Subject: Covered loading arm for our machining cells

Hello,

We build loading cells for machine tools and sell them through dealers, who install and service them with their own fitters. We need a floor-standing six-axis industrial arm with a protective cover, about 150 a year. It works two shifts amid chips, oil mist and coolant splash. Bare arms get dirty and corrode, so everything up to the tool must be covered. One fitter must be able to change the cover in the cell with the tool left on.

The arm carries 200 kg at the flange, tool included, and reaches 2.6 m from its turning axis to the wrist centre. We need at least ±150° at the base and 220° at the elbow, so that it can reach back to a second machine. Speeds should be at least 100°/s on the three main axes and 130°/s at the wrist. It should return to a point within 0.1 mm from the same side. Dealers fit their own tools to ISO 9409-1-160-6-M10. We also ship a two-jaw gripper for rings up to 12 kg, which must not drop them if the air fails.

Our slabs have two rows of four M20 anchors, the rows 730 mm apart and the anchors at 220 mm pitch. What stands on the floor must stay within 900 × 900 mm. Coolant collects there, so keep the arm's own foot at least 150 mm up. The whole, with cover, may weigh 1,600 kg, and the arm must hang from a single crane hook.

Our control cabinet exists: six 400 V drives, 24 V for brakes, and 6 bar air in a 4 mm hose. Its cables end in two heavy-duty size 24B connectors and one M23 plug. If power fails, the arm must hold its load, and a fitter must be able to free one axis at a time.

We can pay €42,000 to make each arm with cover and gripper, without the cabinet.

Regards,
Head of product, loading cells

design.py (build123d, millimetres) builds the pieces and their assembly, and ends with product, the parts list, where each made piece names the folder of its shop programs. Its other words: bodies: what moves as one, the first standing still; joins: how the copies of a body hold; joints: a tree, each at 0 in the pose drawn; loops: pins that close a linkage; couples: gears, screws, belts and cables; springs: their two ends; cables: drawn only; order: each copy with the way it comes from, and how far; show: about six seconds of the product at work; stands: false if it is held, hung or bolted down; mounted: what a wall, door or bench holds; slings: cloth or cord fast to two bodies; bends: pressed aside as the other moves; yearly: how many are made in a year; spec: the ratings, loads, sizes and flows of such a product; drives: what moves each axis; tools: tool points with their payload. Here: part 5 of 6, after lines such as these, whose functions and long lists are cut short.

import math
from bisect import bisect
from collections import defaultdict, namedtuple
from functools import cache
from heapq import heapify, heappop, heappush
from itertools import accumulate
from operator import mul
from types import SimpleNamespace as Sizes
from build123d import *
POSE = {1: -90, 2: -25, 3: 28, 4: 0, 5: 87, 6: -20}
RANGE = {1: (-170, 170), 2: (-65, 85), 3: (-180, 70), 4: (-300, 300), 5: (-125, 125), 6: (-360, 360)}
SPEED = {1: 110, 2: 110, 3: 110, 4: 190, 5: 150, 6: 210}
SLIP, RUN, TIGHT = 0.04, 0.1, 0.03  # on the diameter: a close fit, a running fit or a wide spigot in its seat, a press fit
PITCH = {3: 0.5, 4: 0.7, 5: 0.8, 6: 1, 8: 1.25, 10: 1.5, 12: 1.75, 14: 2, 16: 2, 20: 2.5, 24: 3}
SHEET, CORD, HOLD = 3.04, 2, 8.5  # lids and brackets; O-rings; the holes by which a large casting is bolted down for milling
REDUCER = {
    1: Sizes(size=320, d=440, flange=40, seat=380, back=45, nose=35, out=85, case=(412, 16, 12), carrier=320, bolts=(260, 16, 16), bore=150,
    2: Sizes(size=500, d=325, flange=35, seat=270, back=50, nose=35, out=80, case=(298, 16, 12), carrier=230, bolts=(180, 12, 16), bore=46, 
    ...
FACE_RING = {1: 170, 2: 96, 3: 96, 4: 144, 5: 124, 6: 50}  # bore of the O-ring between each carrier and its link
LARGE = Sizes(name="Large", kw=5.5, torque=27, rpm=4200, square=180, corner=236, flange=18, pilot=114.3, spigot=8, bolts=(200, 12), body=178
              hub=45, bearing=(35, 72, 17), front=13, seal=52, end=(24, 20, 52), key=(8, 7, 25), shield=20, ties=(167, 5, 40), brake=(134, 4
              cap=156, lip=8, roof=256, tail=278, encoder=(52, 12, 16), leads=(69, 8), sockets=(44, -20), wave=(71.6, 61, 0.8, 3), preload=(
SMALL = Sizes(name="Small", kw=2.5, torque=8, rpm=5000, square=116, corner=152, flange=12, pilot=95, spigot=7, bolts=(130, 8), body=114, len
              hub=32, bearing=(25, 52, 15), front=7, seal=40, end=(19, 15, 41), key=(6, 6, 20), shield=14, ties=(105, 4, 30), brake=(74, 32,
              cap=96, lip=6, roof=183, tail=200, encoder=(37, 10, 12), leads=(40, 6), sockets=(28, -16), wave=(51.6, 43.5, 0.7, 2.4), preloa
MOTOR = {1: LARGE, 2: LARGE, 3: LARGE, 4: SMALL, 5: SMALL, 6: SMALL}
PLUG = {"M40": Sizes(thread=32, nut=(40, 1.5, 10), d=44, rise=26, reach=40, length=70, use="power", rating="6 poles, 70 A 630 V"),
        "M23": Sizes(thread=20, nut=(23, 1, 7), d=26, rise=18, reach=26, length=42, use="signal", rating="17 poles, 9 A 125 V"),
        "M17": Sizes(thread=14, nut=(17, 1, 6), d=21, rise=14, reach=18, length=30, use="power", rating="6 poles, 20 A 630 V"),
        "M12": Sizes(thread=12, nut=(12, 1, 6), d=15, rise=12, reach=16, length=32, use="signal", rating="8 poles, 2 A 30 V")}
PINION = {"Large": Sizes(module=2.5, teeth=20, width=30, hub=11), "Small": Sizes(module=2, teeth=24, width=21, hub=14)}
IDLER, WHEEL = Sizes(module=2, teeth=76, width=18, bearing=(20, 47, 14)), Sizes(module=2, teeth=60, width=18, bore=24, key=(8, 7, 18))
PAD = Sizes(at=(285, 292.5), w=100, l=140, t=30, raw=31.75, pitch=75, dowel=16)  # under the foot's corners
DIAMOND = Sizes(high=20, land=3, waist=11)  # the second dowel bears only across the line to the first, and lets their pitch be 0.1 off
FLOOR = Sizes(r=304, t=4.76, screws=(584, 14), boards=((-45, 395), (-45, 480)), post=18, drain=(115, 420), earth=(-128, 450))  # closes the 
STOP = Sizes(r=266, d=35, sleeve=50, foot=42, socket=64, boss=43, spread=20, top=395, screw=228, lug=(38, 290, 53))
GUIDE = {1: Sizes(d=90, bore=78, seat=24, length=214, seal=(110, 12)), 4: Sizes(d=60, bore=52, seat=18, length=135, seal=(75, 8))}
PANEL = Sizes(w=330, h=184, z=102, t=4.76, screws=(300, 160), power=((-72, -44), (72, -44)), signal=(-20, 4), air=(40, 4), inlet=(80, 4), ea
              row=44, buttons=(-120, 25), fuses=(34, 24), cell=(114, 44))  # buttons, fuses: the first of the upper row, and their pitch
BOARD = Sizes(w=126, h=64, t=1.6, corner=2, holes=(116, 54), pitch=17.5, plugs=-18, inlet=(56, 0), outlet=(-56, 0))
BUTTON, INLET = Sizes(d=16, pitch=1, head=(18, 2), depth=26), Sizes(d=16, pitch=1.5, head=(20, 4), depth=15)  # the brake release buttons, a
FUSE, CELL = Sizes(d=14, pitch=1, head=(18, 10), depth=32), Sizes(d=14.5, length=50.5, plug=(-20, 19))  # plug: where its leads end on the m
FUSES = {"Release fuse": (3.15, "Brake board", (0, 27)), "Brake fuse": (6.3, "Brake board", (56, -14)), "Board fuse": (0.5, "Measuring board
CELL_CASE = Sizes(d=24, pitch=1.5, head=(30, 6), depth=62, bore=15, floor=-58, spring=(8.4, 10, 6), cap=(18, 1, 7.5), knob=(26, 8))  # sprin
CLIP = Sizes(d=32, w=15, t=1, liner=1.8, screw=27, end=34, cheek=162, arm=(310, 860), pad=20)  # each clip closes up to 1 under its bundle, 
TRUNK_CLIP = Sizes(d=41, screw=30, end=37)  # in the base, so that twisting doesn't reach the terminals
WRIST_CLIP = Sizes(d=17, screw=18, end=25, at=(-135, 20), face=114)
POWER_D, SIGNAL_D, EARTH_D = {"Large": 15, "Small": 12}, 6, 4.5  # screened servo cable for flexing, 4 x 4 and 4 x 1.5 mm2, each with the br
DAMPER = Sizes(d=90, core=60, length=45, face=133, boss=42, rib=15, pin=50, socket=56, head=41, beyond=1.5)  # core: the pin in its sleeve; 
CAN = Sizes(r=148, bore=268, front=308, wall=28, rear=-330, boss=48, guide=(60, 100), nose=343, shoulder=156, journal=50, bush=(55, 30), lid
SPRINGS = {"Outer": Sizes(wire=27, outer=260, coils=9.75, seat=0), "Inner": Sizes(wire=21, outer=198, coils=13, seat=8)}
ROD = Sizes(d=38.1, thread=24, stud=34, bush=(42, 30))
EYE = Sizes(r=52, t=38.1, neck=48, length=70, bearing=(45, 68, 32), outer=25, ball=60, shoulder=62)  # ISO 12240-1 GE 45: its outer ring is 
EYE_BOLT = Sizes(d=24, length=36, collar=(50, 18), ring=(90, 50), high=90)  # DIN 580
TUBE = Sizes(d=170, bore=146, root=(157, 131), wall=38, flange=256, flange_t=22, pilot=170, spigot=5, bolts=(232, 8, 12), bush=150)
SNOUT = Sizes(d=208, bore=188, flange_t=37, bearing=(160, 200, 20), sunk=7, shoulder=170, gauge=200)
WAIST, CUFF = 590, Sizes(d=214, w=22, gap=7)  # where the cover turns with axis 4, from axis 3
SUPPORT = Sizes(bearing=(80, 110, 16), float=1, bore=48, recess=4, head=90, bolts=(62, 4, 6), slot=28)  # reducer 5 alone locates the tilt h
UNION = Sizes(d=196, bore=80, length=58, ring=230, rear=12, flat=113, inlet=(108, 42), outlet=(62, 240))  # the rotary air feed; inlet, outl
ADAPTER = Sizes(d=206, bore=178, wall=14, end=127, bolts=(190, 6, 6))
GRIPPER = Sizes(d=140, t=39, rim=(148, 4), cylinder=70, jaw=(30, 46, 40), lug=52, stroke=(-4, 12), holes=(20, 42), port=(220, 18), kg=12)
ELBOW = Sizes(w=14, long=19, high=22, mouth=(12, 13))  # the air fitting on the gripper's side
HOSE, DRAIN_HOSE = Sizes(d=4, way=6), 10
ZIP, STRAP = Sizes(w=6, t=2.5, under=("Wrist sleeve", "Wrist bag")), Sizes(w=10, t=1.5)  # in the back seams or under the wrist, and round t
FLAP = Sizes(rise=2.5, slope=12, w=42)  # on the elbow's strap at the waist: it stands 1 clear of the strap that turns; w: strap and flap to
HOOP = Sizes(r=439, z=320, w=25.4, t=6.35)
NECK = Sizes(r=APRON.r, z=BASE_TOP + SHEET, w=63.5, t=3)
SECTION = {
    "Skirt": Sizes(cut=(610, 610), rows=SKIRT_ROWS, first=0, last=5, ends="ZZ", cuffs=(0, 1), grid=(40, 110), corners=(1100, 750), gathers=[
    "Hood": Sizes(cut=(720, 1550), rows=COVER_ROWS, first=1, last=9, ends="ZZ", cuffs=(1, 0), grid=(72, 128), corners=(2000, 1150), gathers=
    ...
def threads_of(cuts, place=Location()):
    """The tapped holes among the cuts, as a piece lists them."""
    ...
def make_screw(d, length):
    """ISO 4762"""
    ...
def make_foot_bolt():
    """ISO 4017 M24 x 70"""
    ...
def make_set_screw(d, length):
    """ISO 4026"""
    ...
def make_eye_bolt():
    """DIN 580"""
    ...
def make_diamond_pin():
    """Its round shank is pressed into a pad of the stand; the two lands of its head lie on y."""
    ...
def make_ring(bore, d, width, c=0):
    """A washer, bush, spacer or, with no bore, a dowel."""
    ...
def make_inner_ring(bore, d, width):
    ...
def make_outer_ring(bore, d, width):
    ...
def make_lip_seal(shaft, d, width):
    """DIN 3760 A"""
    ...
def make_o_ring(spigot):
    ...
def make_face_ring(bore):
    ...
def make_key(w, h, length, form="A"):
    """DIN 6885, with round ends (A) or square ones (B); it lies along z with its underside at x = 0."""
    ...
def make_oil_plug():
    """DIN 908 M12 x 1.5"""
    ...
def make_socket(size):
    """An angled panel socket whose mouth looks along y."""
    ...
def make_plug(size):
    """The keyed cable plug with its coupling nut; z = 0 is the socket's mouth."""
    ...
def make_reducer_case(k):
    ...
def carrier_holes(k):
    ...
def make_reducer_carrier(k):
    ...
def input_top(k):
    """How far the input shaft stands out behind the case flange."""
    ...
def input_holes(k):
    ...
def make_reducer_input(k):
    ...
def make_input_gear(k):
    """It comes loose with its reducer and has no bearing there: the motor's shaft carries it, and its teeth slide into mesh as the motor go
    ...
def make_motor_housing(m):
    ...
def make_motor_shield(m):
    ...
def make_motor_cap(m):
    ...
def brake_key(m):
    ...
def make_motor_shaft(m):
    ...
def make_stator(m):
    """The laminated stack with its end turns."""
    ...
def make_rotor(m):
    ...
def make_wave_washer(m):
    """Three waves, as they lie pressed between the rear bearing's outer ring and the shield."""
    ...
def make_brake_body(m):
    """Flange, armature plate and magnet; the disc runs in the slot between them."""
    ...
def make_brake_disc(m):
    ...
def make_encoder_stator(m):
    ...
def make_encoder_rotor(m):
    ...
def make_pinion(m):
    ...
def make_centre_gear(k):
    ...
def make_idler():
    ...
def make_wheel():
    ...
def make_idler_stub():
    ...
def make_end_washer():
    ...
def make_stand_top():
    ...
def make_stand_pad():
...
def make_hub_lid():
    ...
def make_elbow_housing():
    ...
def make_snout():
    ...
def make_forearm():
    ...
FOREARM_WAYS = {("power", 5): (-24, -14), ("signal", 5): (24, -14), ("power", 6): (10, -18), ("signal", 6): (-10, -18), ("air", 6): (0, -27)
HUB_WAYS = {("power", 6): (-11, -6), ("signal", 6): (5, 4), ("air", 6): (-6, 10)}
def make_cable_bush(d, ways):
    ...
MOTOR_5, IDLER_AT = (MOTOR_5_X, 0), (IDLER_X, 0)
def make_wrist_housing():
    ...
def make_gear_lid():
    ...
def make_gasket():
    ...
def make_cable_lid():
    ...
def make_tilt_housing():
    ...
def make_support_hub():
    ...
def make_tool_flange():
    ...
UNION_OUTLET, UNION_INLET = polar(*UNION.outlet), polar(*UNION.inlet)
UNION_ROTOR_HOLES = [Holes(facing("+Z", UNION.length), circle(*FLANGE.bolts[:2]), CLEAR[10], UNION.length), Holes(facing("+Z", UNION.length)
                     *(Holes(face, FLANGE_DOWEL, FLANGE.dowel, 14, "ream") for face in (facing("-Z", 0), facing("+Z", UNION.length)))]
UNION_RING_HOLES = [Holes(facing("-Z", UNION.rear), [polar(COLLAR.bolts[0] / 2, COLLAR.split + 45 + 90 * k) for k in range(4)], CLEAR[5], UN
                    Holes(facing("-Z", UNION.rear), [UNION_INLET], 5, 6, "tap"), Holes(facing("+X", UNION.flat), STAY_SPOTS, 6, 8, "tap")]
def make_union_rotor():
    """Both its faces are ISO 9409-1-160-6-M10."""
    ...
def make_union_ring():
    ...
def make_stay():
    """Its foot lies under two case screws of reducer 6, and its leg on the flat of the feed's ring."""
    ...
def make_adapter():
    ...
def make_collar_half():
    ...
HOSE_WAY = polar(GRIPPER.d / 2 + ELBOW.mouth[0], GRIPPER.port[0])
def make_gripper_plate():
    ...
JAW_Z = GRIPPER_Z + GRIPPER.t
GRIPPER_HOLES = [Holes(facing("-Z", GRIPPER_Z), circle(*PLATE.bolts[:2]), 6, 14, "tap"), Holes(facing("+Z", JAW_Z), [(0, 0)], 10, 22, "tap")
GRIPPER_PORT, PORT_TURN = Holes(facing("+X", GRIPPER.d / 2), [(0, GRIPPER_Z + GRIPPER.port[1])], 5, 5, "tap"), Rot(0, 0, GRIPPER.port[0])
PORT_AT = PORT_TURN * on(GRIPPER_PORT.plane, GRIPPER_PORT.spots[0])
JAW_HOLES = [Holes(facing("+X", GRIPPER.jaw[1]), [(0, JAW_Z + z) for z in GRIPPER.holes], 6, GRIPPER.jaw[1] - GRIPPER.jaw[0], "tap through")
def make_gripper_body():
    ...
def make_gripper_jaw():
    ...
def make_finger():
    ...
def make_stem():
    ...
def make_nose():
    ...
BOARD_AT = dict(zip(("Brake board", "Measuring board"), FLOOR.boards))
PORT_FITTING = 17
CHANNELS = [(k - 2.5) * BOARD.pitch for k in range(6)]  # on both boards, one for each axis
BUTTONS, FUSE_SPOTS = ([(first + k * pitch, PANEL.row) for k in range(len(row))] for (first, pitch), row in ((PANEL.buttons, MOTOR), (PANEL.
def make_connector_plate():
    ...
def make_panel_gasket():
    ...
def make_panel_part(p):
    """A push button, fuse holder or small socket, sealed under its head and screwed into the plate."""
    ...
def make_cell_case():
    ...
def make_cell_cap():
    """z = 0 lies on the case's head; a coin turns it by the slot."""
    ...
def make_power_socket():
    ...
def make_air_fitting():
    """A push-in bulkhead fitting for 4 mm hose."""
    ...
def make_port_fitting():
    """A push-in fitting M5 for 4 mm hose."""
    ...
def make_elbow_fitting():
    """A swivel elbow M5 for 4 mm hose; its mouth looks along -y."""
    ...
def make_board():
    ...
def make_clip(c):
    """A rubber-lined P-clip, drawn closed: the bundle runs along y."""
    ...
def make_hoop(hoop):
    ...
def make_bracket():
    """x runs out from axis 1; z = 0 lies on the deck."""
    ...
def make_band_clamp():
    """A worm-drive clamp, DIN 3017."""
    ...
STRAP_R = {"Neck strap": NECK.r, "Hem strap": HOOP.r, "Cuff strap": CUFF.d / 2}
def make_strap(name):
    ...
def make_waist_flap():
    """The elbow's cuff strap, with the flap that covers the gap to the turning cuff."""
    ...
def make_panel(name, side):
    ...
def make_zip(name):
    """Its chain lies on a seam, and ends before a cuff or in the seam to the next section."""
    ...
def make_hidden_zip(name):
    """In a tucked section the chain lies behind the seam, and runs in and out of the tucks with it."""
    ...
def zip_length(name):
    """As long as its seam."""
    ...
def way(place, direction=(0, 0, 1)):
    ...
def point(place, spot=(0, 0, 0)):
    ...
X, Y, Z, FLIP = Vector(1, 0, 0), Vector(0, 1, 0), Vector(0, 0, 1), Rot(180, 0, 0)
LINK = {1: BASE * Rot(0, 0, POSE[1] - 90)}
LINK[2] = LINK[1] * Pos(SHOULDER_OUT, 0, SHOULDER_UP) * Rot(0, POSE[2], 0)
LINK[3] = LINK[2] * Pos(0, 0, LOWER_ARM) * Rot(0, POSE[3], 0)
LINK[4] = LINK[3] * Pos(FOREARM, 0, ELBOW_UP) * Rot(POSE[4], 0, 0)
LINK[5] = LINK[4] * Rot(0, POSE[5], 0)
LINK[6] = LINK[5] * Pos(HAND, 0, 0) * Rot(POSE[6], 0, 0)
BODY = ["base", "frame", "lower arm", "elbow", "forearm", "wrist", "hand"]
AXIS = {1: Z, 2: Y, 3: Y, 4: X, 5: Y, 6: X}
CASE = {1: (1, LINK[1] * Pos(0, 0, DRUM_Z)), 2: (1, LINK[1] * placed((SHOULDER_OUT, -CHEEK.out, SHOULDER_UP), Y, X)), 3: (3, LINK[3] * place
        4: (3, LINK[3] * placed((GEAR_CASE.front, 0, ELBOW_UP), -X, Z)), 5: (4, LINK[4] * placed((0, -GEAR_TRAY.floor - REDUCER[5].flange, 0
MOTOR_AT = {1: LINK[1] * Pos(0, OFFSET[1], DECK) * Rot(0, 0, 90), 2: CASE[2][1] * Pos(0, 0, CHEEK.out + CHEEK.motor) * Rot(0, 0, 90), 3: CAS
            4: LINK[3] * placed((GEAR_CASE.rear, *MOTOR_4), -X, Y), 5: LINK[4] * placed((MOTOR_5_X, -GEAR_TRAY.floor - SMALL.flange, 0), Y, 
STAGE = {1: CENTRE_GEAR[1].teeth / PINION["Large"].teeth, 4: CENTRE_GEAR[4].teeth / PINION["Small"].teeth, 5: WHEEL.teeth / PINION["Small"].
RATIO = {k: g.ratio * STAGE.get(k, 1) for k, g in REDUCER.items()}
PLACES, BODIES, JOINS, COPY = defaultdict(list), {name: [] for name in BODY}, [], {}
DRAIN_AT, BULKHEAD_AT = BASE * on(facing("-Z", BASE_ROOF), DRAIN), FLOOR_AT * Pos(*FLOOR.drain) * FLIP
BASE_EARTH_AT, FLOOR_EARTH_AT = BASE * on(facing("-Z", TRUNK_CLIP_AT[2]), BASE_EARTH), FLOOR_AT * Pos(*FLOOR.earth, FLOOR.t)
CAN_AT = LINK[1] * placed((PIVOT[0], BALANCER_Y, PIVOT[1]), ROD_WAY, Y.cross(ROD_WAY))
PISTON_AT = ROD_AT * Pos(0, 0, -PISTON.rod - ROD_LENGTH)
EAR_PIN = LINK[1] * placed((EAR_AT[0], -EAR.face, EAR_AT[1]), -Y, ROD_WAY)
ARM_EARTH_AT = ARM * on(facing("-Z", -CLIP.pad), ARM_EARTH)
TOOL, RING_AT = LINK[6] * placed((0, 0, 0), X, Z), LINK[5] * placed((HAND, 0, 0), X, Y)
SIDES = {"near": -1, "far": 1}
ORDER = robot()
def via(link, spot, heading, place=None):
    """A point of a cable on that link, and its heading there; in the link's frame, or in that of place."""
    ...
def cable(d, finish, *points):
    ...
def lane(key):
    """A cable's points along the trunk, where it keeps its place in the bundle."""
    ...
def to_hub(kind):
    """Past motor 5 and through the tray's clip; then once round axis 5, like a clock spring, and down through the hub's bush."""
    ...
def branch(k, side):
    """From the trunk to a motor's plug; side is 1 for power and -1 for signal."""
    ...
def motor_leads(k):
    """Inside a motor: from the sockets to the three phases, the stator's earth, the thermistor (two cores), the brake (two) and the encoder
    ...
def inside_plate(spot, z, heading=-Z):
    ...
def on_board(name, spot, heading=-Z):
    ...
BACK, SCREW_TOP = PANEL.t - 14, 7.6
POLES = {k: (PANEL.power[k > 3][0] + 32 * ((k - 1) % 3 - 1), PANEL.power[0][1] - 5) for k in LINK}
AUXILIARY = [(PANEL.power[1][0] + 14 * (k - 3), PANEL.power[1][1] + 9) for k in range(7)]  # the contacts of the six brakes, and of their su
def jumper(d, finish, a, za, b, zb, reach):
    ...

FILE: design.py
CABLES = [cable(POWER_D[MOTOR[k].name], "orange plastic", inside_plate(POLES[k], BACK), *lane(("power", k)), *branch(k, 1)) for k in LINK]
CABLES += [cable(SIGNAL_D, "green plastic", on_board("Measuring board", (x, BOARD.plugs), Z), *lane(("signal", k)), *branch(k, -1)) for k, x in enumerate(CHANNELS, 1)]
CABLES += [cable(EARTH_D, "yellow plastic", inside_plate(PANEL.earth[0], -SCREW_TOP), *lane(("earth", "arm")), via(2, (-5, 0, 4.6), X, ARM_EARTH_AT)),
           *(cable(EARTH_D, "yellow plastic", inside_plate(PANEL.earth[1], -SCREW_TOP), via(0, (0, 0, SCREW_TOP), -Z, screw)) for screw in (BASE_EARTH_AT, FLOOR_EARTH_AT))]
CABLES += [cable(3.5, "brown plastic", inside_plate(spot, PANEL.t - FUSE.depth), on_board(board, plug)) for spot, (_, board, plug) in zip(FUSE_SPOTS, FUSES.values())]
CABLES += [cable(3, "red plastic", inside_plate(PANEL.cell, PANEL.t - CELL_CASE.depth), on_board("Measuring board", CELL.plug))]
CABLES += [cable(HOSE.d, "blue plastic", inside_plate(PANEL.air, PANEL.t - 18), *lane(("air", 6)), *to_hub("air"), via(5, (-82, 80, 36), Z), via(5, (-40, 80, 72), X), via(5, (*UNION_INLET, UNION.rear - PORT_FITTING), Z, RING_AT)),
           cable(HOSE.d, "blue plastic", via(6, (*UNION_OUTLET, UNION.length + PORT_FITTING), Z, TOOL), via(6, (*HOSE_WAY, ADAPTER.end - 6), Z, TOOL), via(6, (0, -ELBOW.mouth[1], ELBOW.mouth[0]), Y, TOOL * PORT_AT)),
           cable(DRAIN_HOSE, "black plastic", via(0, (0, 0, DRAIN_FITTING), Z, DRAIN_AT), via(0, (100, 130, 80), (0.2, 1, 0)), via(0, (FLOOR.drain[0], FLOOR.drain[1] - 70, 80), Y), via(0, (0, 0, -DRAIN_FITTING), Z, BULKHEAD_AT))]
CABLES += [cable(3.5, "red plastic", inside_plate(pole, BACK), on_board("Brake board", (x, BOARD.plugs))) for pole, x in zip(AUXILIARY, CHANNELS)]
CABLES += [cable(3, "black plastic", inside_plate(spot, PANEL.t - BUTTON.depth), on_board("Brake board", (x, -BOARD.plugs))) for spot, x in zip(BUTTONS[::-1], CHANNELS)]

CABLES += [cable(5, "grey plastic", inside_plate(AUXILIARY[-1], BACK), on_board("Brake board", BOARD.inlet)), cable(4, "grey plastic", inside_plate(PANEL.inlet, PANEL.t - INLET.depth), on_board("Brake board", BOARD.outlet)),
           *(cable(5, "grey plastic", inside_plate((PANEL.signal[0] + x, PANEL.signal[1]), PANEL.t - 8), on_board("Measuring board", spot)) for x, spot in ((-3, BOARD.inlet), (3, BOARD.outlet))),
           *(jumper(EARTH_D, "yellow plastic", screw, -SCREW_TOP, (x + math.copysign(50, x), y), BACK, 40) for screw, (x, y) in zip(PANEL.earth, PANEL.power))]
CABLES += [lead for k in LINK for lead in motor_leads(k)]


# ================================================================ The list of pieces

IRON, ALU, STEEL, C45, TOUGH, GEAR_STEEL = "ductile iron", "aluminium 6061-T6", "mild steel S235", "steel C45", "alloy steel 42CrMo4", "case-hardening steel 16MnCr5"
PAINT, WHITE, ZINC = "#c9cbcc paint", "#e6e4de paint", "zinc steel"
MADE = {
    **dict.fromkeys(("Stand top", "Stand pad", "Stand side", "Stand end", "Stand rail"), (STEEL, WHITE)),
    **dict.fromkeys(("Base", "Frame", "Lower arm", "Elbow housing", "Snout", "Wrist housing", "Tilt housing", "Balancer can"), (IRON, PAINT)),
    **dict.fromkeys(("Apron", "Neck hoop", "Hem hoop", "Hoop bracket", "Connector plate", "Floor plate", "Hub lid", "Can lid", "Horn", "Gear lid", "Cable lid"), (STEEL, PAINT)),
    **dict.fromkeys(("Floor gasket", "Panel gasket"), ("foam", "black rubber")), **dict.fromkeys(("Forearm bush", "Hub bush"), ("rubber NBR", "black rubber")),
    **dict.fromkeys(("Stop pin", "Buffer pin"), (TOUGH, "blackened steel")),
    **dict.fromkeys(("Ear pin", "Rod eye", "Piston", "Support hub", "Idler stub", "Tool flange", "Nose"), (C45, "blackened steel")),
    **dict.fromkeys(("Large pinion", "Small pinion", "Centre gear 1", "Centre gear 4", "Idler", "Wheel"), (GEAR_STEEL, "steel")),
    **{f"{m.name} motor {part}": (ALU, "black anodised aluminium") for m in (LARGE, SMALL) for part in ("housing", "shield", "cap")},
    **dict.fromkeys(("Large motor shaft", "Small motor shaft"), (C45, "steel")),
    **dict.fromkeys(("Collar half", "Gripper plate", "Finger"), (ALU, "aluminium")),
    **dict.fromkeys(("Guide tube 1", "Guide tube 4"), (STEEL, "chrome")),
    **dict.fromkeys(BOARD_AT, ("FR4", "green")),
    **{f"{name} {side}": ("fabric", "#cfd0d4 fabric") for name in SECTION for side in SIDES},
    "Forearm": (IRON, PAINT), "Balancer rod": ("hardened shaft steel", "steel"), "Adapter": (ALU, "black anodised aluminium"), "Stem": ("stainless steel 304", "stainless steel"),
    "End washer": (C45, ZINC), "Stay": (STEEL, ZINC), "Gasket": ("rubber NBR", "black rubber"), **{f"{name} spring": ("spring steel", "black paint") for name in SPRINGS},
}


def bought(name, material, finish, grams, threads=(), **more):
    return {"bought": name, "material": material, "finish": finish, "grams": round(grams), **({"threads": list(threads)} if threads else {}), **more}


def stud(d, pitch, start, end, male=True, at=(0, 0)):
    return [{"male": male, "d": d, "pitch": pitch, "from": [*at, start], "to": [*at, end]}]


def socket_threads(size):
    """Its foot, and the thread for the plug's nut; the plug of the M23 socket belongs to the cabinet's cable."""
    p = PLUG[size]
    d, pitch, length = p.nut
    mouth = {"male": True, "d": d, "pitch": pitch, "from": [0, p.reach - length - pitch, p.rise], "to": [0, p.reach, p.rise]}
    return stud(p.thread, 1.5, 0, -8) + [mouth] * (f"Plug {size}" in PLACES)


def bearing_rings(piece, name, grams):
    return {f"{piece} {ring} ring": bought(name, "bearing steel 100Cr6", "steel", share * grams) for ring, share in (("inner", 0.45), ("outer", 0.55))}


def o_ring(spigot):
    return {"bought": f"ORING {spigot - 1.6 * CORD:g}x{CORD}"}


def lip_seal(shaft, d, w):
    return bought(f"rotary shaft seal DIN 3760 A {shaft} x {d} x {w}, FKM", "rubber FKM", "black rubber", d * w / 20)


def wave_washer(d, bore, t, high, free, newtons):
    return bought(f"wave spring washer {d} x {bore} x {t}, free height {free}, {newtons} N at {high}", "spring steel", "steel", (d ** 2 - bore ** 2) * t * 0.0062, flexible=True)


def key(w, h, length, form="A"):
    return bought(f"parallel key DIN 6885 {form} {w} x {h} x {length}", C45, "steel", w * h * length * 0.0073)


GRIPPER_NAME = f"pneumatic cylinder as parallel gripper, size 140, rack and pinion, 16 mm a jaw, for workpieces to {GRIPPER.kg} kg; 6 bar opens it, and its spring grips with 1250 N"
UNION_NAME = "rotary air feed-through for ISO 9409-1-160, one channel, 10 bar, with its ball bearings and seals"
BOUGHT = {
    **{name: {"bought": f"ISO4762 {name[6:]}"} for name in PLACES if name.startswith("Screw")}, **{name: {"bought": f"ISO2338 {name[6:]}"} for name in PLACES if name.startswith("Dowel")},
    "Foot bolt": {"bought": "ISO4017 M24x70"}, "Foot washer": {"bought": "ISO7089 M24"}, "Earth washer": {"bought": "ISO7089 M6"}, "Standoff": {"bought": f"STANDOFF M3x{FLOOR.post}"}, "Set screw": {"bought": "ISO4026 M10x20"},
    "Eye bolt": bought("eye bolt DIN580 M24, 1800 kg, steel C15E, zinc-plated", "forged steel C15E", ZINC, 809, stud(EYE_BOLT.d, PITCH[EYE_BOLT.d], 0, -EYE_BOLT.length)),
    "Diamond pin": bought(f"diamond locating pin {PAD.dowel} x {PAD.t + DIAMOND.high}, hardened and ground", "steel", "steel", 64),
    **{f"O-ring {g.seat}": o_ring(g.seat) for g in REDUCER.values()}, **{f"Face ring {d}": {"bought": f"ORING {d}x{CORD}"} for d in FACE_RING.values()},
    **{f"Seal {t.d}": lip_seal(t.d, *t.seal) for t in GUIDE.values()},
    **bearing_rings("Large bearing", "deep groove ball bearing 6207-2Z, 35 x 72 x 17", 290), **bearing_rings("Small bearing", "deep groove ball bearing 6205-2Z, 25 x 52 x 15", 130),
    **bearing_rings("Idler bearing", "deep groove ball bearing 6204-2Z, 20 x 47 x 14", 110), **bearing_rings("Snout bearing", "deep groove ball bearing 61832-2RS, 160 x 200 x 20", 1250),
    **bearing_rings("Support bearing", "deep groove ball bearing 61916-2RS, 80 x 110 x 16", 380), **bearing_rings("Eye bearing", "maintenance-free spherical plain bearing GE 45 UK-2RS, PTFE lined, 45 x 68 x 32, outer ring 25 wide", 410),
    "Circlip": bought("bore circlip DIN 472 68 x 2.5, groove 71 x 2.65", "spring steel", "blackened steel", 18, flexible=True),
    "Trunnion bush": bought("wrapped bush 50 x 55 x 30, PTFE lined", "steel", "bronze", 95), "Rod bush": bought("wrapped bush 1 1/2 inch x 42 x 30, PTFE lined", "steel", "bronze", 55), "Wheel key": key(*WHEEL.key, "B"),
    "Motor body O-ring": o_ring(SMALL.body), "Buffer sleeve": bought(f"cast polyurethane tube {DAMPER.core} x {DAMPER.d}, 70 Shore D, {DAMPER.length - 2} long", "TPU", "black rubber", 185),
    "Stop sleeve": bought(f"polyurethane tube {STOP.d} x {STOP.sleeve}, 90 Shore A, {STOP_SLEEVE} long", "TPU", "black rubber", 68), "Window liner": bought("edge guard strip 22 x 4, 400 long", "rubber NBR", "black rubber", 40),
    "Oil plug": bought("screw plug DIN 908 M12 x 1.5 with seal", "steel", ZINC, 12, stud(12, 1.5, 0, -12)), "Drain fitting": bought("push-in fitting M12 x 1.5, 10 mm hose", "brass C360", "nickel", 30, stud(12, 1.5, 0, -9)),
    "Drain bulkhead": bought("push-in bulkhead fitting M20 x 1.5, 10 mm hose to M12 x 1.5 inside, with seal", "brass C360", "nickel", 60, stud(20, 1.5, 0, -8) + stud(12, 1.5, DRAIN_BOSS, -3, False)),
    **{f"Socket {size}": bought(f"angled servo {p.use} socket {size}, keyed, {p.rating}, IP67, its earth or screen bonded to the shell", "zinc", "nickel", p.d ** 2 / 7, socket_threads(size)) for size, p in PLUG.items()},
    **{f"Plug {size}": bought(f"servo {p.use} cable plug {size}, keyed, with coupling nut, {p.rating}", "zinc", "nickel", p.d ** 2 / 7, stud(*p.nut[:2], -p.nut[2], 0, male=False)) for size, p in PLUG.items() if f"Plug {size}" in PLACES},
    **{name: bought(f"heavy-duty panel connector, size 24B, {contacts} 690 V and earth, with gasket", "aluminium A380", "grey paint", 380) for name, contacts in (("Main power socket", "12 contacts of 70 A"), ("Power socket", "24 contacts of 40 A"))},
    "Release button": bought("panel push button 16 mm, momentary, flush, 3 A, IP65", "stainless steel 304", "stainless steel", 16, stud(BUTTON.d, BUTTON.pitch, 0, -11)),
    "Release socket": bought("circular connector M12 A, 4 pins, panel, front mount, 250 V, 4 A, with cap", "brass C360", "nickel", 21, stud(INLET.d, INLET.pitch, 0, -11)),
    **{name: bought(f"panel fuse holder with screw cap, IP67, and its fuse 5 x 20, {amps} A", "PA6", "black plastic", 12, stud(FUSE.d, FUSE.pitch, 0, -11)) for name, (amps, *_) in FUSES.items()},
    "Cell case": bought("panel battery holder for one AA cell, IP67", "PA6", "black plastic", 16,
                        stud(CELL_CASE.d, CELL_CASE.pitch, 0, -11) + stud(*CELL_CASE.cap[:2], CELL_CASE.head[1], CELL_CASE.head[1] - CELL_CASE.cap[2] - 2, False)),
    "Cell cap": bought("screw cap of the panel holder, with seal and sprung contact", "PA6", "black plastic", 7, stud(*CELL_CASE.cap[:2], 0, -CELL_CASE.cap[2])),
    "Cell spring": bought("contact spring for size AA, 0.8 x 10, free length 10, nickel-plated", "spring steel", "nickel", 0.6),
    "Back-up cell": bought("primary lithium cell ER14505, size AA, 3.6 V, 2.6 Ah", "steel", "purple plastic", 18),
    "Air fitting": bought("push-in bulkhead fitting M14 x 1.5, 4 mm hose", "brass C360", "nickel", 30, stud(14, 1.5, 0, -8)),
    "Port fitting": bought("push-in fitting M5, 4 mm hose", "brass C360", "nickel", 8, stud(5, 0.8, 0, -4)), "Elbow fitting": bought("push-in swivel elbow M5, 4 mm hose", "brass C360", "nickel", 24, stud(5, 0.8, 0, -4)),
    **{name: bought(f"rubber-lined harness clamp for a {c.d} mm bundle, one M6 screw", "steel", ZINC, 7 + c.d / 2) for name, c in (("Harness clip", CLIP), ("Trunk clip", TRUNK_CLIP), ("Wrist clip", WRIST_CLIP))},
    "Band clamp": bought("worm-drive band clamp DIN 3017, 240 to 260 mm, 12 wide", "stainless steel 304", "stainless steel", 75, flexible=True),
    **{name: bought(f"hook-and-loop cinch strap, a clamp for {2 * r:g} mm, {STRAP.w} wide", "fabric", "#cfd0d4 fabric", r / 20) for name, r in STRAP_R.items()},
    "Waist flap": bought(f"hook-and-loop cinch strap, a clamp for {CUFF.d} mm, {STRAP.w} wide, with a coated cloth flap {FLAP.w - STRAP.w} wide sewn on", "fabric", "#cfd0d4 fabric", 20),
    **{f"{name} zip": bought(f"open-ended coil zip no. 5, coated, {length} long", "fabric", "#cfd0d4 fabric", length / 40) for name in SECTION for length in [zip_length(name)]},
    "Air feed rotor": bought(UNION_NAME, ALU, "black anodised aluminium", 4200, threads_of(UNION_ROTOR_HOLES)), "Air feed ring": bought(UNION_NAME, ALU, "aluminium", 1800, threads_of(UNION_RING_HOLES)),
    "Gripper body": bought(GRIPPER_NAME, ALU, "aluminium", 3600, threads_of(GRIPPER_HOLES) + threads_of([GRIPPER_PORT], PORT_TURN)), "Gripper jaw": bought(GRIPPER_NAME, "steel", "stainless steel", 480, threads_of(JAW_HOLES)),
}
for m in (LARGE, SMALL):
    kit, brake = f"frameless servo motor {m.stator} mm, {m.kw} kW, {m.torque} N m, up to {m.rpm} rpm at 400 V, with thermistor", f"spring-applied holding brake {m.brake[3]} N m, 24 V"
    BOUGHT |= {f"{m.name} stator": bought(kit, "electrical steel M270-35A", "copper", 1000 * m.kg[0]), f"{m.name} rotor": bought(kit, "steel", "steel", 1000 * m.kg[1]),
               f"{m.name} brake": bought(brake, "steel", ZINC, 900 * m.kg[2]), f"{m.name} brake disc": bought(brake, "steel", "blackened steel", 100 * m.kg[2]),
               **{f"{m.name} encoder {part}": bought(f"frameless absolute encoder {m.encoder[0]} mm, 20 bit, counts 65536 turns on its battery input, RS-485, 5 V 0.12 A", "steel", "steel", share * m.kg[3]) for part, share in (("stator", 650), ("rotor", 350))},
               f"{m.name} wave washer": wave_washer(*m.wave, *m.preload), f"{m.name} shaft seal": lip_seal(m.bearing[0], m.seal, 7), f"{m.name} motor O-ring": o_ring(m.pilot), f"{m.name} shaft key": key(*m.key), f"{m.name} brake key": key(*brake_key(m))}
for k, g in REDUCER.items():
    name = f"{'hollow ' * bool(g.hollow)}cycloidal reducer, size {g.size}, {g.ratio}:1, {g.torque[0]} N m, with main bearings and seal"
    BOUGHT |= {f"Reducer {k} {part}": bought(name, "steel", finish, 1000 * kg, threads_of(holes))
               for part, finish, kg, holes in zip(("case", "carrier", "input"), ("blackened steel", "steel", "steel"), g.kg, ([], carrier_holes(k), input_holes(k)))}
THREADS = {"Balancer rod": stud(ROD.thread, 3, ROD.stud, 6) + threads_of(ROD_HOLES), "Rod eye": threads_of(eye_cuts())}
PIECES = {name: {"folder": name.lower().replace(" ", "_"), "material": material, "finish": finish, **({"threads": THREADS[name]} if name in THREADS else {})} for name, (material, finish) in MADE.items()} | BOUGHT


# ================================================================ Motion

def hinge(name, on_body, moves, place, axis=Z, **more):
    return {"name": name, "type": "hinge", "on": on_body, "moves": moves, "at": point(place), "axis": way(place, axis), **more}


# The ranges are the controller's. Pin and buffers stand up to 1.5 degrees beyond those of axes 1 to 3, and hold the drives' peak torque; the controller brakes the arm before them. Axes 4 to 6 have no stops.
JOINTS = [{**hinge(f"axis {k}", BODY[k - 1], BODY[k], CASE[k][1], range=[a - POSE[k] for a in RANGE[k]]), "axis": way(LINK[k], AXIS[k])} for k in LINK]
JOINTS += [hinge(f"rotor {k}", BODY[CASE[k][0]], f"rotor {k}", MOTOR_AT[k]) for k in LINK] + [hinge(f"input {k}", BODY[CASE[k][0]], f"input {k}", CASE[k][1]) for k in STAGE]
JOINTS += [hinge("idler", "forearm", "idler", CASE[5][1] * Pos(*IDLER_AT, input_top(5) + 10)), hinge("can", "frame", "can", CAN_AT, Y, range=[-30, 30]),
           {**hinge("rod", "can", "rod", CAN_AT * Pos(0, 0, CAN.nose), range=[round(rod_out(0) - rod_out(POSE[2])) - 1, round(max(map(rod_out, RANGE[2])) - rod_out(POSE[2])) + 1]), "type": "slide"},
           *({**hinge(f"jaw {k}", "hand", f"jaw {k}", TOOL * Rot(0, 0, a) * Pos(GRIPPER.jaw[0], 0, JAW_Z), X, range=list(GRIPPER.stroke)), "type": "slide"} for k, a in ((1, 0), (2, 180)))]
COUPLES = [{"follows": f"input {k}" if k in STAGE else f"rotor {k}", "drive": f"axis {k}", "ratio": g.ratio, "between": [COPY["input", k], COPY["carrier", k]], "unit": True} for k, g in REDUCER.items()]
COUPLES += [{"follows": f"rotor {k}", "drive": f"input {k}", "ratio": -STAGE[k], "between": [COPY["pinion", k], COPY["gear", k]]} for k in (1, 4)]
COUPLES += [{"follows": "idler", "drive": "input 5", "ratio": -WHEEL.teeth / IDLER.teeth, "between": ["Idler-1", "Wheel-1"]},
            {"follows": "rotor 5", "drive": "idler", "ratio": IDLER.teeth / PINION["Small"].teeth, "between": [COPY["pinion", 5], "Idler-1"]},
            {"follows": "jaw 2", "drive": "jaw 1", "ratio": 1, "between": ["Gripper jaw-2", "Gripper jaw-1"], "unit": True}]
# With 200 kg and the forearm level, the weights ask 4,500 N m of axis 2 upright, 9,400 at 45 degrees and 11,400 at 85. The balancer pulls with 19 to 35 kN and gives 0, 4,600 and 7,200 of them.
# What is left is at most 4,880 N m in any pose, forward or back, loaded or empty: within the reducer's rated 4,900, and 26 of the motor's 27 N m.
# That is with the load at the flange. The air feed sets it 0.058 m ahead and adds 114 N m: 4,994 on axis 2 and 4,614 on axis 3, more than their rated 4,900 and 4,590.
EFFICIENCY, OVERLOAD = 0.85, 2.6
DRIVES = [{"joint": f"axis {k}", "by": COPY["motor", k], "rated": round(min(g.torque[0], MOTOR[k].torque * RATIO[k] * EFFICIENCY)), "peak": round(min(g.torque[1], OVERLOAD * MOTOR[k].torque * RATIO[k] * EFFICIENCY)),
           "speed": SPEED[k], "brake": True} for k, g in REDUCER.items()] + [{"joint": "jaw 1", "by": ["Gripper body-1", "Gripper jaw-1"], "rated": 1250, "peak": 1250, "speed": 20}]

if __name__ == "__main__":
    assembly = Compound(children=[
        PLACES["Stand top"][0] * make_stand_top(),  # Stand top-1
        *[place * piece for piece in [make_stand_pad()] for place in PLACES["Stand pad"]],  # Stand pad
        *[place * piece for piece in [make_stand_side()] for place in PLACES["Stand side"]],  # Stand side
        *[place * piece for piece in [make_stand_end()] for place in PLACES["Stand end"]],  # Stand end
        *[place * piece for piece in [make_stand_rail()] for place in PLACES["Stand rail"]],  # Stand rail
        PLACES["Base"][0] * make_base(),  # Base-1
        PLACES["Guide tube 1"][0] * make_guide_tube(1),  # Guide tube 1-1
        PLACES["Apron"][0] * make_apron(),  # Apron-1
        PLACES["Neck hoop"][0] * make_hoop(NECK),  # Neck hoop-1
        PLACES["Stop pin"][0] * make_stop_pin(),  # Stop pin-1
        PLACES["Frame"][0] * make_frame(),  # Frame-1
        *[place * piece for piece in [make_bracket()] for place in PLACES["Hoop bracket"]],  # Hoop bracket
        PLACES["Hem hoop"][0] * make_hoop(HOOP),  # Hem hoop-1
        PLACES["Centre gear 1"][0] * make_centre_gear(1),  # Centre gear 1-1
        PLACES["Connector plate"][0] * make_connector_plate(),  # Connector plate-1
        PLACES["Panel gasket"][0] * make_panel_gasket(),  # Panel gasket-1
        PLACES["Floor plate"][0] * make_floor_plate(),  # Floor plate-1
        PLACES["Floor gasket"][0] * make_floor_gasket(),  # Floor gasket-1
        PLACES["Brake board"][0] * make_board(),  # Brake board-1
        PLACES["Measuring board"][0] * make_board(),  # Measuring board-1
        *[place * piece for piece in [make_motor_housing(LARGE)] for place in PLACES["Large motor housing"]],  # Large motor housing
        *[place * piece for piece in [make_motor_shaft(LARGE)] for place in PLACES["Large motor shaft"]],  # Large motor shaft
        *[place * piece for piece in [make_motor_shield(LARGE)] for place in PLACES["Large motor shield"]],  # Large motor shield
        *[place * piece for piece in [make_motor_cap(LARGE)] for place in PLACES["Large motor cap"]],  # Large motor cap
        PLACES["Large pinion"][0] * make_pinion(LARGE),  # Large pinion-1
        *[place * piece for piece in [make_end_washer()] for place in PLACES["End washer"]],  # End washer
        *[place * piece for piece in [make_buffer_pin()] for place in PLACES["Buffer pin"]],  # Buffer pin
        PLACES["Lower arm"][0] * make_lower_arm(),  # Lower arm-1
        PLACES["Balancer can"][0] * make_can(),  # Balancer can-1
        PLACES["Outer spring"][0] * make_balancer_spring(SPRINGS["Outer"]),  # Outer spring-1
        PLACES["Inner spring"][0] * make_balancer_spring(SPRINGS["Inner"]),  # Inner spring-1
        PLACES["Balancer rod"][0] * make_rod(),  # Balancer rod-1
        PLACES["Piston"][0] * make_piston(),  # Piston-1
        PLACES["Can lid"][0] * make_can_lid(),  # Can lid-1
        PLACES["Rod eye"][0] * make_eye(),  # Rod eye-1
        PLACES["Ear pin"][0] * make_ear_pin(),  # Ear pin-1
        PLACES["Horn"][0] * make_horn(),  # Horn-1
        PLACES["Elbow housing"][0] * make_elbow_housing(),  # Elbow housing-1
        PLACES["Centre gear 4"][0] * make_centre_gear(4),  # Centre gear 4-1
        *[place * piece for piece in [make_motor_housing(SMALL)] for place in PLACES["Small motor housing"]],  # Small motor housing
        *[place * piece for piece in [make_motor_shaft(SMALL)] for place in PLACES["Small motor shaft"]],  # Small motor shaft
        *[place * piece for piece in [make_motor_shield(SMALL)] for place in PLACES["Small motor shield"]],  # Small motor shield
        *[place * piece for piece in [make_motor_cap(SMALL)] for place in PLACES["Small motor cap"]],  # Small motor cap
        *[place * piece for piece in [make_pinion(SMALL)] for place in PLACES["Small pinion"]],  # Small pinion
        PLACES["Forearm"][0] * make_forearm(),  # Forearm-1
        PLACES["Guide tube 4"][0] * make_guide_tube(4),  # Guide tube 4-1
        PLACES["Snout"][0] * make_snout(),  # Snout-1
        PLACES["Forearm bush"][0] * make_cable_bush(TUBE.bush, FOREARM_WAYS),  # Forearm bush-1
        *[place * piece for piece in [make_hub_lid()] for place in PLACES["Hub lid"]],  # Hub lid
        PLACES["Wrist housing"][0] * make_wrist_housing(),  # Wrist housing-1
        PLACES["Tilt housing"][0] * make_tilt_housing(),  # Tilt housing-1
        PLACES["Tool flange"][0] * make_tool_flange(),  # Tool flange-1
        PLACES["Support hub"][0] * make_support_hub(),  # Support hub-1
        PLACES["Hub bush"][0] * make_cable_bush(SUPPORT.bore, HUB_WAYS),  # Hub bush-1
        PLACES["Stay"][0] * make_stay(),  # Stay-1
        PLACES["Wheel"][0] * make_wheel(),  # Wheel-1
        PLACES["Idler stub"][0] * make_idler_stub(),  # Idler stub-1
        PLACES["Idler"][0] * make_idler(),  # Idler-1
        PLACES["Gasket"][0] * make_gasket(),  # Gasket-1
        PLACES["Gear lid"][0] * make_gear_lid(),  # Gear lid-1
        PLACES["Cable lid"][0] * make_cable_lid(),  # Cable lid-1
        PLACES["Adapter"][0] * make_adapter(),  # Adapter-1
        *[place * piece for piece in [make_collar_half()] for place in PLACES["Collar half"]],  # Collar half
        PLACES["Gripper plate"][0] * make_gripper_plate(),  # Gripper plate-1
        PLACES["Stem"][0] * make_stem(),  # Stem-1
        PLACES["Nose"][0] * make_nose(),  # Nose-1
        *[place * piece for piece in [make_finger()] for place in PLACES["Finger"]],  # Finger
        PLACES["Skirt near"][0] * make_panel("Skirt", SIDES["near"]),  # Skirt near-1
        PLACES["Skirt far"][0] * make_panel("Skirt", SIDES["far"]),  # Skirt far-1
        PLACES["Hood near"][0] * make_panel("Hood", SIDES["near"]),  # Hood near-1
        PLACES["Hood far"][0] * make_panel("Hood", SIDES["far"]),  # Hood far-1
        PLACES["Arm sleeve near"][0] * make_panel("Arm sleeve", SIDES["near"]),  # Arm sleeve near-1
        PLACES["Arm sleeve far"][0] * make_panel("Arm sleeve", SIDES["far"]),  # Arm sleeve far-1
        PLACES["Elbow bag near"][0] * make_panel("Elbow bag", SIDES["near"]),  # Elbow bag near-1
        PLACES["Elbow bag far"][0] * make_panel("Elbow bag", SIDES["far"]),  # Elbow bag far-1
        PLACES["Wrist sleeve near"][0] * make_panel("Wrist sleeve", SIDES["near"]),  # Wrist sleeve near-1
        PLACES["Wrist sleeve far"][0] * make_panel("Wrist sleeve", SIDES["far"]),  # Wrist sleeve far-1
        PLACES["Wrist bag near"][0] * make_panel("Wrist bag", SIDES["near"]),  # Wrist bag near-1
        PLACES["Wrist bag far"][0] * make_panel("Wrist bag", SIDES["far"]),  # Wrist bag far-1
        PLACES["Skirt zip"][0] * make_zip("Skirt"),  # Skirt zip-1
        PLACES["Hood zip"][0] * make_zip("Hood"),  # Hood zip-1
        PLACES["Arm sleeve zip"][0] * make_hidden_zip("Arm sleeve"),  # Arm sleeve zip-1
        PLACES["Elbow bag zip"][0] * make_zip("Elbow bag"),  # Elbow bag zip-1
        PLACES["Wrist sleeve zip"][0] * make_hidden_zip("Wrist sleeve"),  # Wrist sleeve zip-1
        PLACES["Wrist bag zip"][0] * make_zip("Wrist bag"),  # Wrist bag zip-1
        PLACES["Neck strap"][0] * make_strap("Neck strap"),  # Neck strap-1
        PLACES["Hem strap"][0] * make_strap("Hem strap"),  # Hem strap-1
        PLACES["Cuff strap"][0] * make_strap("Cuff strap"),  # Cuff strap-1
        PLACES["Waist flap"][0] * make_waist_flap(),  # Waist flap-1
        *[place * piece for piece in [make_oil_plug()] for place in PLACES["Oil plug"]],  # Oil plug
        PLACES["Trunk clip"][0] * make_clip(TRUNK_CLIP),  # Trunk clip-1
        PLACES["Wrist clip"][0] * make_clip(WRIST_CLIP),  # Wrist clip-1
        *[place * piece for piece in [make_window_liner()] for place in PLACES["Window liner"]],  # Window liner
        PLACES["Eye bolt"][0] * make_eye_bolt(),  # Eye bolt-1
        PLACES["Diamond pin"][0] * make_diamond_pin(),  # Diamond pin-1
        PLACES["Drain fitting"][0] * make_drain_fitting(),  # Drain fitting-1
        PLACES["Drain bulkhead"][0] * make_drain_bulkhead(),  # Drain bulkhead-1
        PLACES["Stop sleeve"][0] * make_ring(STOP.d, STOP.sleeve, STOP_SLEEVE),  # Stop sleeve-1
        PLACES["Set screw"][0] * make_set_screw(10, 20),  # Set screw-1
        PLACES["Reducer 1 case"][0] * make_reducer_case(1),  # Reducer 1 case-1
        PLACES["Reducer 1 carrier"][0] * make_reducer_carrier(1),  # Reducer 1 carrier-1
        PLACES["Reducer 1 input"][0] * make_reducer_input(1),  # Reducer 1 input-1
        PLACES["O-ring 380"][0] * make_o_ring(REDUCER[1].seat),  # O-ring 380-1
        PLACES["Face ring 170"][0] * make_face_ring(170),  # Face ring 170-1
        PLACES["Seal 90"][0] * make_lip_seal(GUIDE[1].d, *GUIDE[1].seal),  # Seal 90-1
        *[place * piece for piece in [make_ring(3, 4.2, FLOOR.post)] for place in PLACES["Standoff"]],  # Standoff
        PLACES["Power socket"][0] * make_power_socket(),  # Power socket-1
        PLACES["Main power socket"][0] * make_power_socket(),  # Main power socket-1
        *[place * piece for piece in [make_panel_part(BUTTON)] for place in PLACES["Release button"]],  # Release button
        PLACES["Release socket"][0] * make_panel_part(INLET),  # Release socket-1
        PLACES["Release fuse"][0] * make_panel_part(FUSE),  # Release fuse-1
        PLACES["Brake fuse"][0] * make_panel_part(FUSE),  # Brake fuse-1
        PLACES["Board fuse"][0] * make_panel_part(FUSE),  # Board fuse-1
        PLACES["Cell case"][0] * make_cell_case(),  # Cell case-1
        PLACES["Cell spring"][0] * make_ring(*CELL_CASE.spring),  # Cell spring-1
        PLACES["Back-up cell"][0] * make_ring(0, CELL.d, CELL.length, 0.5),  # Back-up cell-1
        PLACES["Cell cap"][0] * make_cell_cap(),  # Cell cap-1
        PLACES["Socket M23"][0] * make_socket("M23"),  # Socket M23-1
        *[place * piece for piece in [make_socket("M40")] for place in PLACES["Socket M40"]],  # Socket M40
        PLACES["Air fitting"][0] * make_air_fitting(),  # Air fitting-1
        *[place * piece for piece in [make_ring(6.4, 12, 1.6)] for place in PLACES["Earth washer"]],  # Earth washer
        *[place * piece for piece in [make_ring(25, 44, 4)] for place in PLACES["Foot washer"]],  # Foot washer
        *[place * piece for piece in [make_foot_bolt()] for place in PLACES["Foot bolt"]],  # Foot bolt
        *[place * piece for piece in [make_inner_ring(*LARGE.bearing)] for place in PLACES["Large bearing inner ring"]],  # Large bearing inner ring
        *[place * piece for piece in [make_outer_ring(*LARGE.bearing)] for place in PLACES["Large bearing outer ring"]],  # Large bearing outer ring
        *[place * piece for piece in [make_stator(LARGE)] for place in PLACES["Large stator"]],  # Large stator
        *[place * piece for piece in [make_rotor(LARGE)] for place in PLACES["Large rotor"]],  # Large rotor
        *[place * piece for piece in [make_wave_washer(LARGE)] for place in PLACES["Large wave washer"]],  # Large wave washer
        *[place * piece for piece in [make_key(*LARGE.key)] for place in PLACES["Large shaft key"]],  # Large shaft key
        *[place * piece for piece in [make_key(*brake_key(LARGE))] for place in PLACES["Large brake key"]],  # Large brake key
        *[place * piece for piece in [make_brake_body(LARGE)] for place in PLACES["Large brake"]],  # Large brake
        *[place * piece for piece in [make_brake_disc(LARGE)] for place in PLACES["Large brake disc"]],  # Large brake disc
        *[place * piece for piece in [make_encoder_stator(LARGE)] for place in PLACES["Large encoder stator"]],  # Large encoder stator
        *[place * piece for piece in [make_encoder_rotor(LARGE)] for place in PLACES["Large encoder rotor"]],  # Large encoder rotor
        *[place * piece for piece in [make_plug("M40")] for place in PLACES["Plug M40"]],  # Plug M40
        *[place * piece for piece in [make_socket("M17")] for place in PLACES["Socket M17"]],  # Socket M17
        *[place * piece for piece in [make_plug("M17")] for place in PLACES["Plug M17"]],  # Plug M17
        *[place * piece for piece in [make_socket("M12")] for place in PLACES["Socket M12"]],  # Socket M12
        *[place * piece for piece in [make_plug("M12")] for place in PLACES["Plug M12"]],  # Plug M12
        *[place * piece for piece in [make_lip_seal(LARGE.bearing[0], LARGE.seal, 7)] for place in PLACES["Large shaft seal"]],  # Large shaft seal
        *[place * piece for piece in [make_o_ring(LARGE.pilot)] for place in PLACES["Large motor O-ring"]],  # Large motor O-ring
        PLACES["Reducer 2 case"][0] * make_reducer_case(2),  # Reducer 2 case-1
        PLACES["Reducer 2 carrier"][0] * make_reducer_carrier(2),  # Reducer 2 carrier-1

        PLACES["Reducer 2 input"][0] * make_input_gear(2),  # Reducer 2 input-1
        *[place * piece for piece in [make_o_ring(REDUCER[2].seat)] for place in PLACES["O-ring 270"]],  # O-ring 270
        *[place * piece for piece in [make_face_ring(96)] for place in PLACES["Face ring 96"]],  # Face ring 96
        *[place * piece for piece in [make_ring(DAMPER.core, DAMPER.d, DAMPER.length - 2)] for place in PLACES["Buffer sleeve"]],  # Buffer sleeve
        *[place * piece for piece in [make_clip(CLIP)] for place in PLACES["Harness clip"]],  # Harness clip
        *[place * piece for piece in [make_ring(ROD.d + 0.06, ROD.bush[0] + 2 * TIGHT, ROD.bush[1], 0.5)] for place in PLACES["Rod bush"]],  # Rod bush
        PLACES["Eye bearing inner ring"][0] * make_eye_inner_ring(),  # Eye bearing inner ring-1
        PLACES["Eye bearing outer ring"][0] * make_eye_outer_ring(),  # Eye bearing outer ring-1
        PLACES["Circlip"][0] * make_circlip(),  # Circlip-1
        *[place * piece for piece in [make_ring(CAN.journal, CAN.bush[0] + 2 * TIGHT, CAN.bush[1], 0.5)] for place in PLACES["Trunnion bush"]],  # Trunnion bush
        PLACES["Seal 60"][0] * make_lip_seal(GUIDE[4].d, *GUIDE[4].seal),  # Seal 60-1
        PLACES["Reducer 4 case"][0] * make_reducer_case(4),  # Reducer 4 case-1
        PLACES["Reducer 4 carrier"][0] * make_reducer_carrier(4),  # Reducer 4 carrier-1
        PLACES["Reducer 4 input"][0] * make_reducer_input(4),  # Reducer 4 input-1
        PLACES["O-ring 205"][0] * make_o_ring(REDUCER[4].seat),  # O-ring 205-1
        PLACES["Face ring 144"][0] * make_face_ring(144),  # Face ring 144-1
        PLACES["Snout bearing inner ring"][0] * make_inner_ring(*SNOUT.bearing),  # Snout bearing inner ring-1
        PLACES["Snout bearing outer ring"][0] * make_outer_ring(*SNOUT.bearing),  # Snout bearing outer ring-1
        *[place * piece for piece in [make_inner_ring(*SMALL.bearing)] for place in PLACES["Small bearing inner ring"]],  # Small bearing inner ring
        *[place * piece for piece in [make_outer_ring(*SMALL.bearing)] for place in PLACES["Small bearing outer ring"]],  # Small bearing outer ring
        *[place * piece for piece in [make_stator(SMALL)] for place in PLACES["Small stator"]],  # Small stator
        *[place * piece for piece in [make_rotor(SMALL)] for place in PLACES["Small rotor"]],  # Small rotor
        *[place * piece for piece in [make_wave_washer(SMALL)] for place in PLACES["Small wave washer"]],  # Small wave washer
        *[place * piece for piece in [make_key(*SMALL.key)] for place in PLACES["Small shaft key"]],  # Small shaft key
        *[place * piece for piece in [make_key(*brake_key(SMALL))] for place in PLACES["Small brake key"]],  # Small brake key
        *[place * piece for piece in [make_brake_body(SMALL)] for place in PLACES["Small brake"]],  # Small brake
        *[place * piece for piece in [make_brake_disc(SMALL)] for place in PLACES["Small brake disc"]],  # Small brake disc
        *[place * piece for piece in [make_encoder_stator(SMALL)] for place in PLACES["Small encoder stator"]],  # Small encoder stator
        *[place * piece for piece in [make_encoder_rotor(SMALL)] for place in PLACES["Small encoder rotor"]],  # Small encoder rotor
        *[place * piece for piece in [make_lip_seal(SMALL.bearing[0], SMALL.seal, 7)] for place in PLACES["Small shaft seal"]],  # Small shaft seal
        *[place * piece for piece in [make_o_ring(SMALL.pilot)] for place in PLACES["Small motor O-ring"]],  # Small motor O-ring
        PLACES["Reducer 3 case"][0] * make_reducer_case(3),  # Reducer 3 case-1
        PLACES["Reducer 3 carrier"][0] * make_reducer_carrier(3),  # Reducer 3 carrier-1
        PLACES["Reducer 3 input"][0] * make_input_gear(3),  # Reducer 3 input-1
        PLACES["Reducer 6 case"][0] * make_reducer_case(6),  # Reducer 6 case-1
        PLACES["Reducer 6 carrier"][0] * make_reducer_carrier(6),  # Reducer 6 carrier-1
        PLACES["Reducer 6 input"][0] * make_input_gear(6),  # Reducer 6 input-1
        PLACES["O-ring 128"][0] * make_o_ring(REDUCER[6].seat),  # O-ring 128-1
        PLACES["Face ring 50"][0] * make_face_ring(50),  # Face ring 50-1
        PLACES["Reducer 5 case"][0] * make_reducer_case(5),  # Reducer 5 case-1
        PLACES["Reducer 5 carrier"][0] * make_reducer_carrier(5),  # Reducer 5 carrier-1
        PLACES["Reducer 5 input"][0] * make_reducer_input(5),  # Reducer 5 input-1
        PLACES["O-ring 166"][0] * make_o_ring(REDUCER[5].seat),  # O-ring 166-1
        PLACES["Face ring 124"][0] * make_face_ring(124),  # Face ring 124-1
        PLACES["Support bearing inner ring"][0] * make_inner_ring(*SUPPORT.bearing),  # Support bearing inner ring-1
        PLACES["Support bearing outer ring"][0] * make_outer_ring(*SUPPORT.bearing),  # Support bearing outer ring-1
        PLACES["Motor body O-ring"][0] * make_o_ring(SMALL.body),  # Motor body O-ring-1
        PLACES["Wheel key"][0] * make_key(*WHEEL.key, "B"),  # Wheel key-1
        PLACES["Idler bearing inner ring"][0] * make_inner_ring(*IDLER.bearing),  # Idler bearing inner ring-1
        PLACES["Idler bearing outer ring"][0] * make_outer_ring(*IDLER.bearing),  # Idler bearing outer ring-1
        PLACES["Air feed rotor"][0] * make_union_rotor(),  # Air feed rotor-1
        PLACES["Air feed ring"][0] * make_union_ring(),  # Air feed ring-1
        PLACES["Gripper body"][0] * make_gripper_body(),  # Gripper body-1
        *[place * piece for piece in [make_gripper_jaw()] for place in PLACES["Gripper jaw"]],  # Gripper jaw
        *[place * piece for piece in [make_port_fitting()] for place in PLACES["Port fitting"]],  # Port fitting
        PLACES["Elbow fitting"][0] * make_elbow_fitting(),  # Elbow fitting-1
        PLACES["Band clamp"][0] * make_band_clamp(),  # Band clamp-1
        *[place * piece for piece in [make_screw(3, 8)] for place in PLACES["Screw M3x8"]],  # Screw M3x8
        *[place * piece for piece in [make_screw(4, 10)] for place in PLACES["Screw M4x10"]],  # Screw M4x10
        *[place * piece for piece in [make_screw(4, 30)] for place in PLACES["Screw M4x30"]],  # Screw M4x30
        *[place * piece for piece in [make_screw(4, 35)] for place in PLACES["Screw M4x35"]],  # Screw M4x35
        *[place * piece for piece in [make_screw(5, 16)] for place in PLACES["Screw M5x16"]],  # Screw M5x16
        *[place * piece for piece in [make_screw(5, 20)] for place in PLACES["Screw M5x20"]],  # Screw M5x20
        *[place * piece for piece in [make_screw(5, 40)] for place in PLACES["Screw M5x40"]],  # Screw M5x40
        *[place * piece for piece in [make_screw(5, 50)] for place in PLACES["Screw M5x50"]],  # Screw M5x50
        *[place * piece for piece in [make_screw(5, 60)] for place in PLACES["Screw M5x60"]],  # Screw M5x60
        *[place * piece for piece in [make_screw(6, 8)] for place in PLACES["Screw M6x8"]],  # Screw M6x8
        *[place * piece for piece in [make_screw(6, 10)] for place in PLACES["Screw M6x10"]],  # Screw M6x10
        *[place * piece for piece in [make_screw(6, 12)] for place in PLACES["Screw M6x12"]],  # Screw M6x12
        *[place * piece for piece in [make_screw(6, 16)] for place in PLACES["Screw M6x16"]],  # Screw M6x16
        *[place * piece for piece in [make_screw(6, 20)] for place in PLACES["Screw M6x20"]],  # Screw M6x20
        *[place * piece for piece in [make_ring(0, 6, 20, 0.6)] for place in PLACES["Dowel 6x20"]],  # Dowel 6x20
        *[place * piece for piece in [make_screw(6, 30)] for place in PLACES["Screw M6x30"]],  # Screw M6x30
        *[place * piece for piece in [make_screw(6, 35)] for place in PLACES["Screw M6x35"]],  # Screw M6x35
        *[place * piece for piece in [make_screw(6, 40)] for place in PLACES["Screw M6x40"]],  # Screw M6x40
        *[place * piece for piece in [make_screw(6, 60)] for place in PLACES["Screw M6x60"]],  # Screw M6x60
        *[place * piece for piece in [make_screw(8, 20)] for place in PLACES["Screw M8x20"]],  # Screw M8x20
        *[place * piece for piece in [make_screw(8, 25)] for place in PLACES["Screw M8x25"]],  # Screw M8x25
        *[place * piece for piece in [make_screw(8, 30)] for place in PLACES["Screw M8x30"]],  # Screw M8x30
        *[place * piece for piece in [make_screw(8, 35)] for place in PLACES["Screw M8x35"]],  # Screw M8x35
        *[place * piece for piece in [make_screw(8, 40)] for place in PLACES["Screw M8x40"]],  # Screw M8x40
        *[place * piece for piece in [make_ring(0, 10, 24, 1)] for place in PLACES["Dowel 10x24"]],  # Dowel 10x24
        *[place * piece for piece in [make_screw(10, 25)] for place in PLACES["Screw M10x25"]],  # Screw M10x25
        *[place * piece for piece in [make_screw(10, 35)] for place in PLACES["Screw M10x35"]],  # Screw M10x35
        *[place * piece for piece in [make_screw(10, 80)] for place in PLACES["Screw M10x80"]],  # Screw M10x80
        *[place * piece for piece in [make_screw(10, 70)] for place in PLACES["Screw M10x70"]],  # Screw M10x70
        *[place * piece for piece in [make_screw(10, 90)] for place in PLACES["Screw M10x90"]],  # Screw M10x90
        *[place * piece for piece in [make_screw(12, 35)] for place in PLACES["Screw M12x35"]],  # Screw M12x35
        *[place * piece for piece in [make_screw(12, 40)] for place in PLACES["Screw M12x40"]],  # Screw M12x40
        *[place * piece for piece in [make_screw(12, 55)] for place in PLACES["Screw M12x55"]],  # Screw M12x55
        *[place * piece for piece in [make_screw(12, 60)] for place in PLACES["Screw M12x60"]],  # Screw M12x60
        *[place * piece for piece in [make_screw(12, 90)] for place in PLACES["Screw M12x90"]],  # Screw M12x90
        PLACES["Screw M16x50"][0] * make_screw(16, 50),  # Screw M16x50-1
        *[place * piece for piece in [make_ring(0, 16, 50, 1.6)] for place in PLACES["Dowel 16x50"]],  # Dowel 16x50
        *[place * piece for piece in [make_screw(16, 55)] for place in PLACES["Screw M16x55"]],  # Screw M16x55
        PLACES["Screw M16x80"][0] * make_screw(16, 80),  # Screw M16x80-1
        *[place * piece for piece in [make_screw(20, 70)] for place in PLACES["Screw M20x70"]],  # Screw M20x70
    ])

product = {
    "name": "Six-axis industrial arm with a protective cover",
    "yearly": 150,
    "pieces": PIECES,
    "bodies": BODIES,
    # The cover opens along its whole length by zips. Straps hold it on neck, hem, snout and forearm, and a band clamp on the collar, which the stay keeps from turning with the tool.
    # Screws are class 12.9 and set with thread locker; each gear room is filled with semi-fluid grease through its plugs
    "joins": JOINS,
    "joints": JOINTS,
    "loops": [{"between": ["rod", "lower arm"], "at": point(EAR_PIN, (0, 0, EYE.bearing[2] / 2)), "axis": way(EAR_PIN)}],
    "couples": COUPLES,
    "springs": [{"copy": f"{name} spring-1", "from": ["rod", point(PISTON_AT, (0, 0, s.seat))], "to": ["can", point(CAN_AT, (0, 0, CAN.front))]} for name, s in SPRINGS.items()],
    "slings": [[f"{name} {side}-1", *bodies] for name, *bodies in (("Hood", "frame", "lower arm"), ("Arm sleeve", "frame", "lower arm"), ("Elbow bag", "lower arm", "elbow"), ("Wrist bag", "forearm", "wrist")) for side in (*SIDES, "zip")],
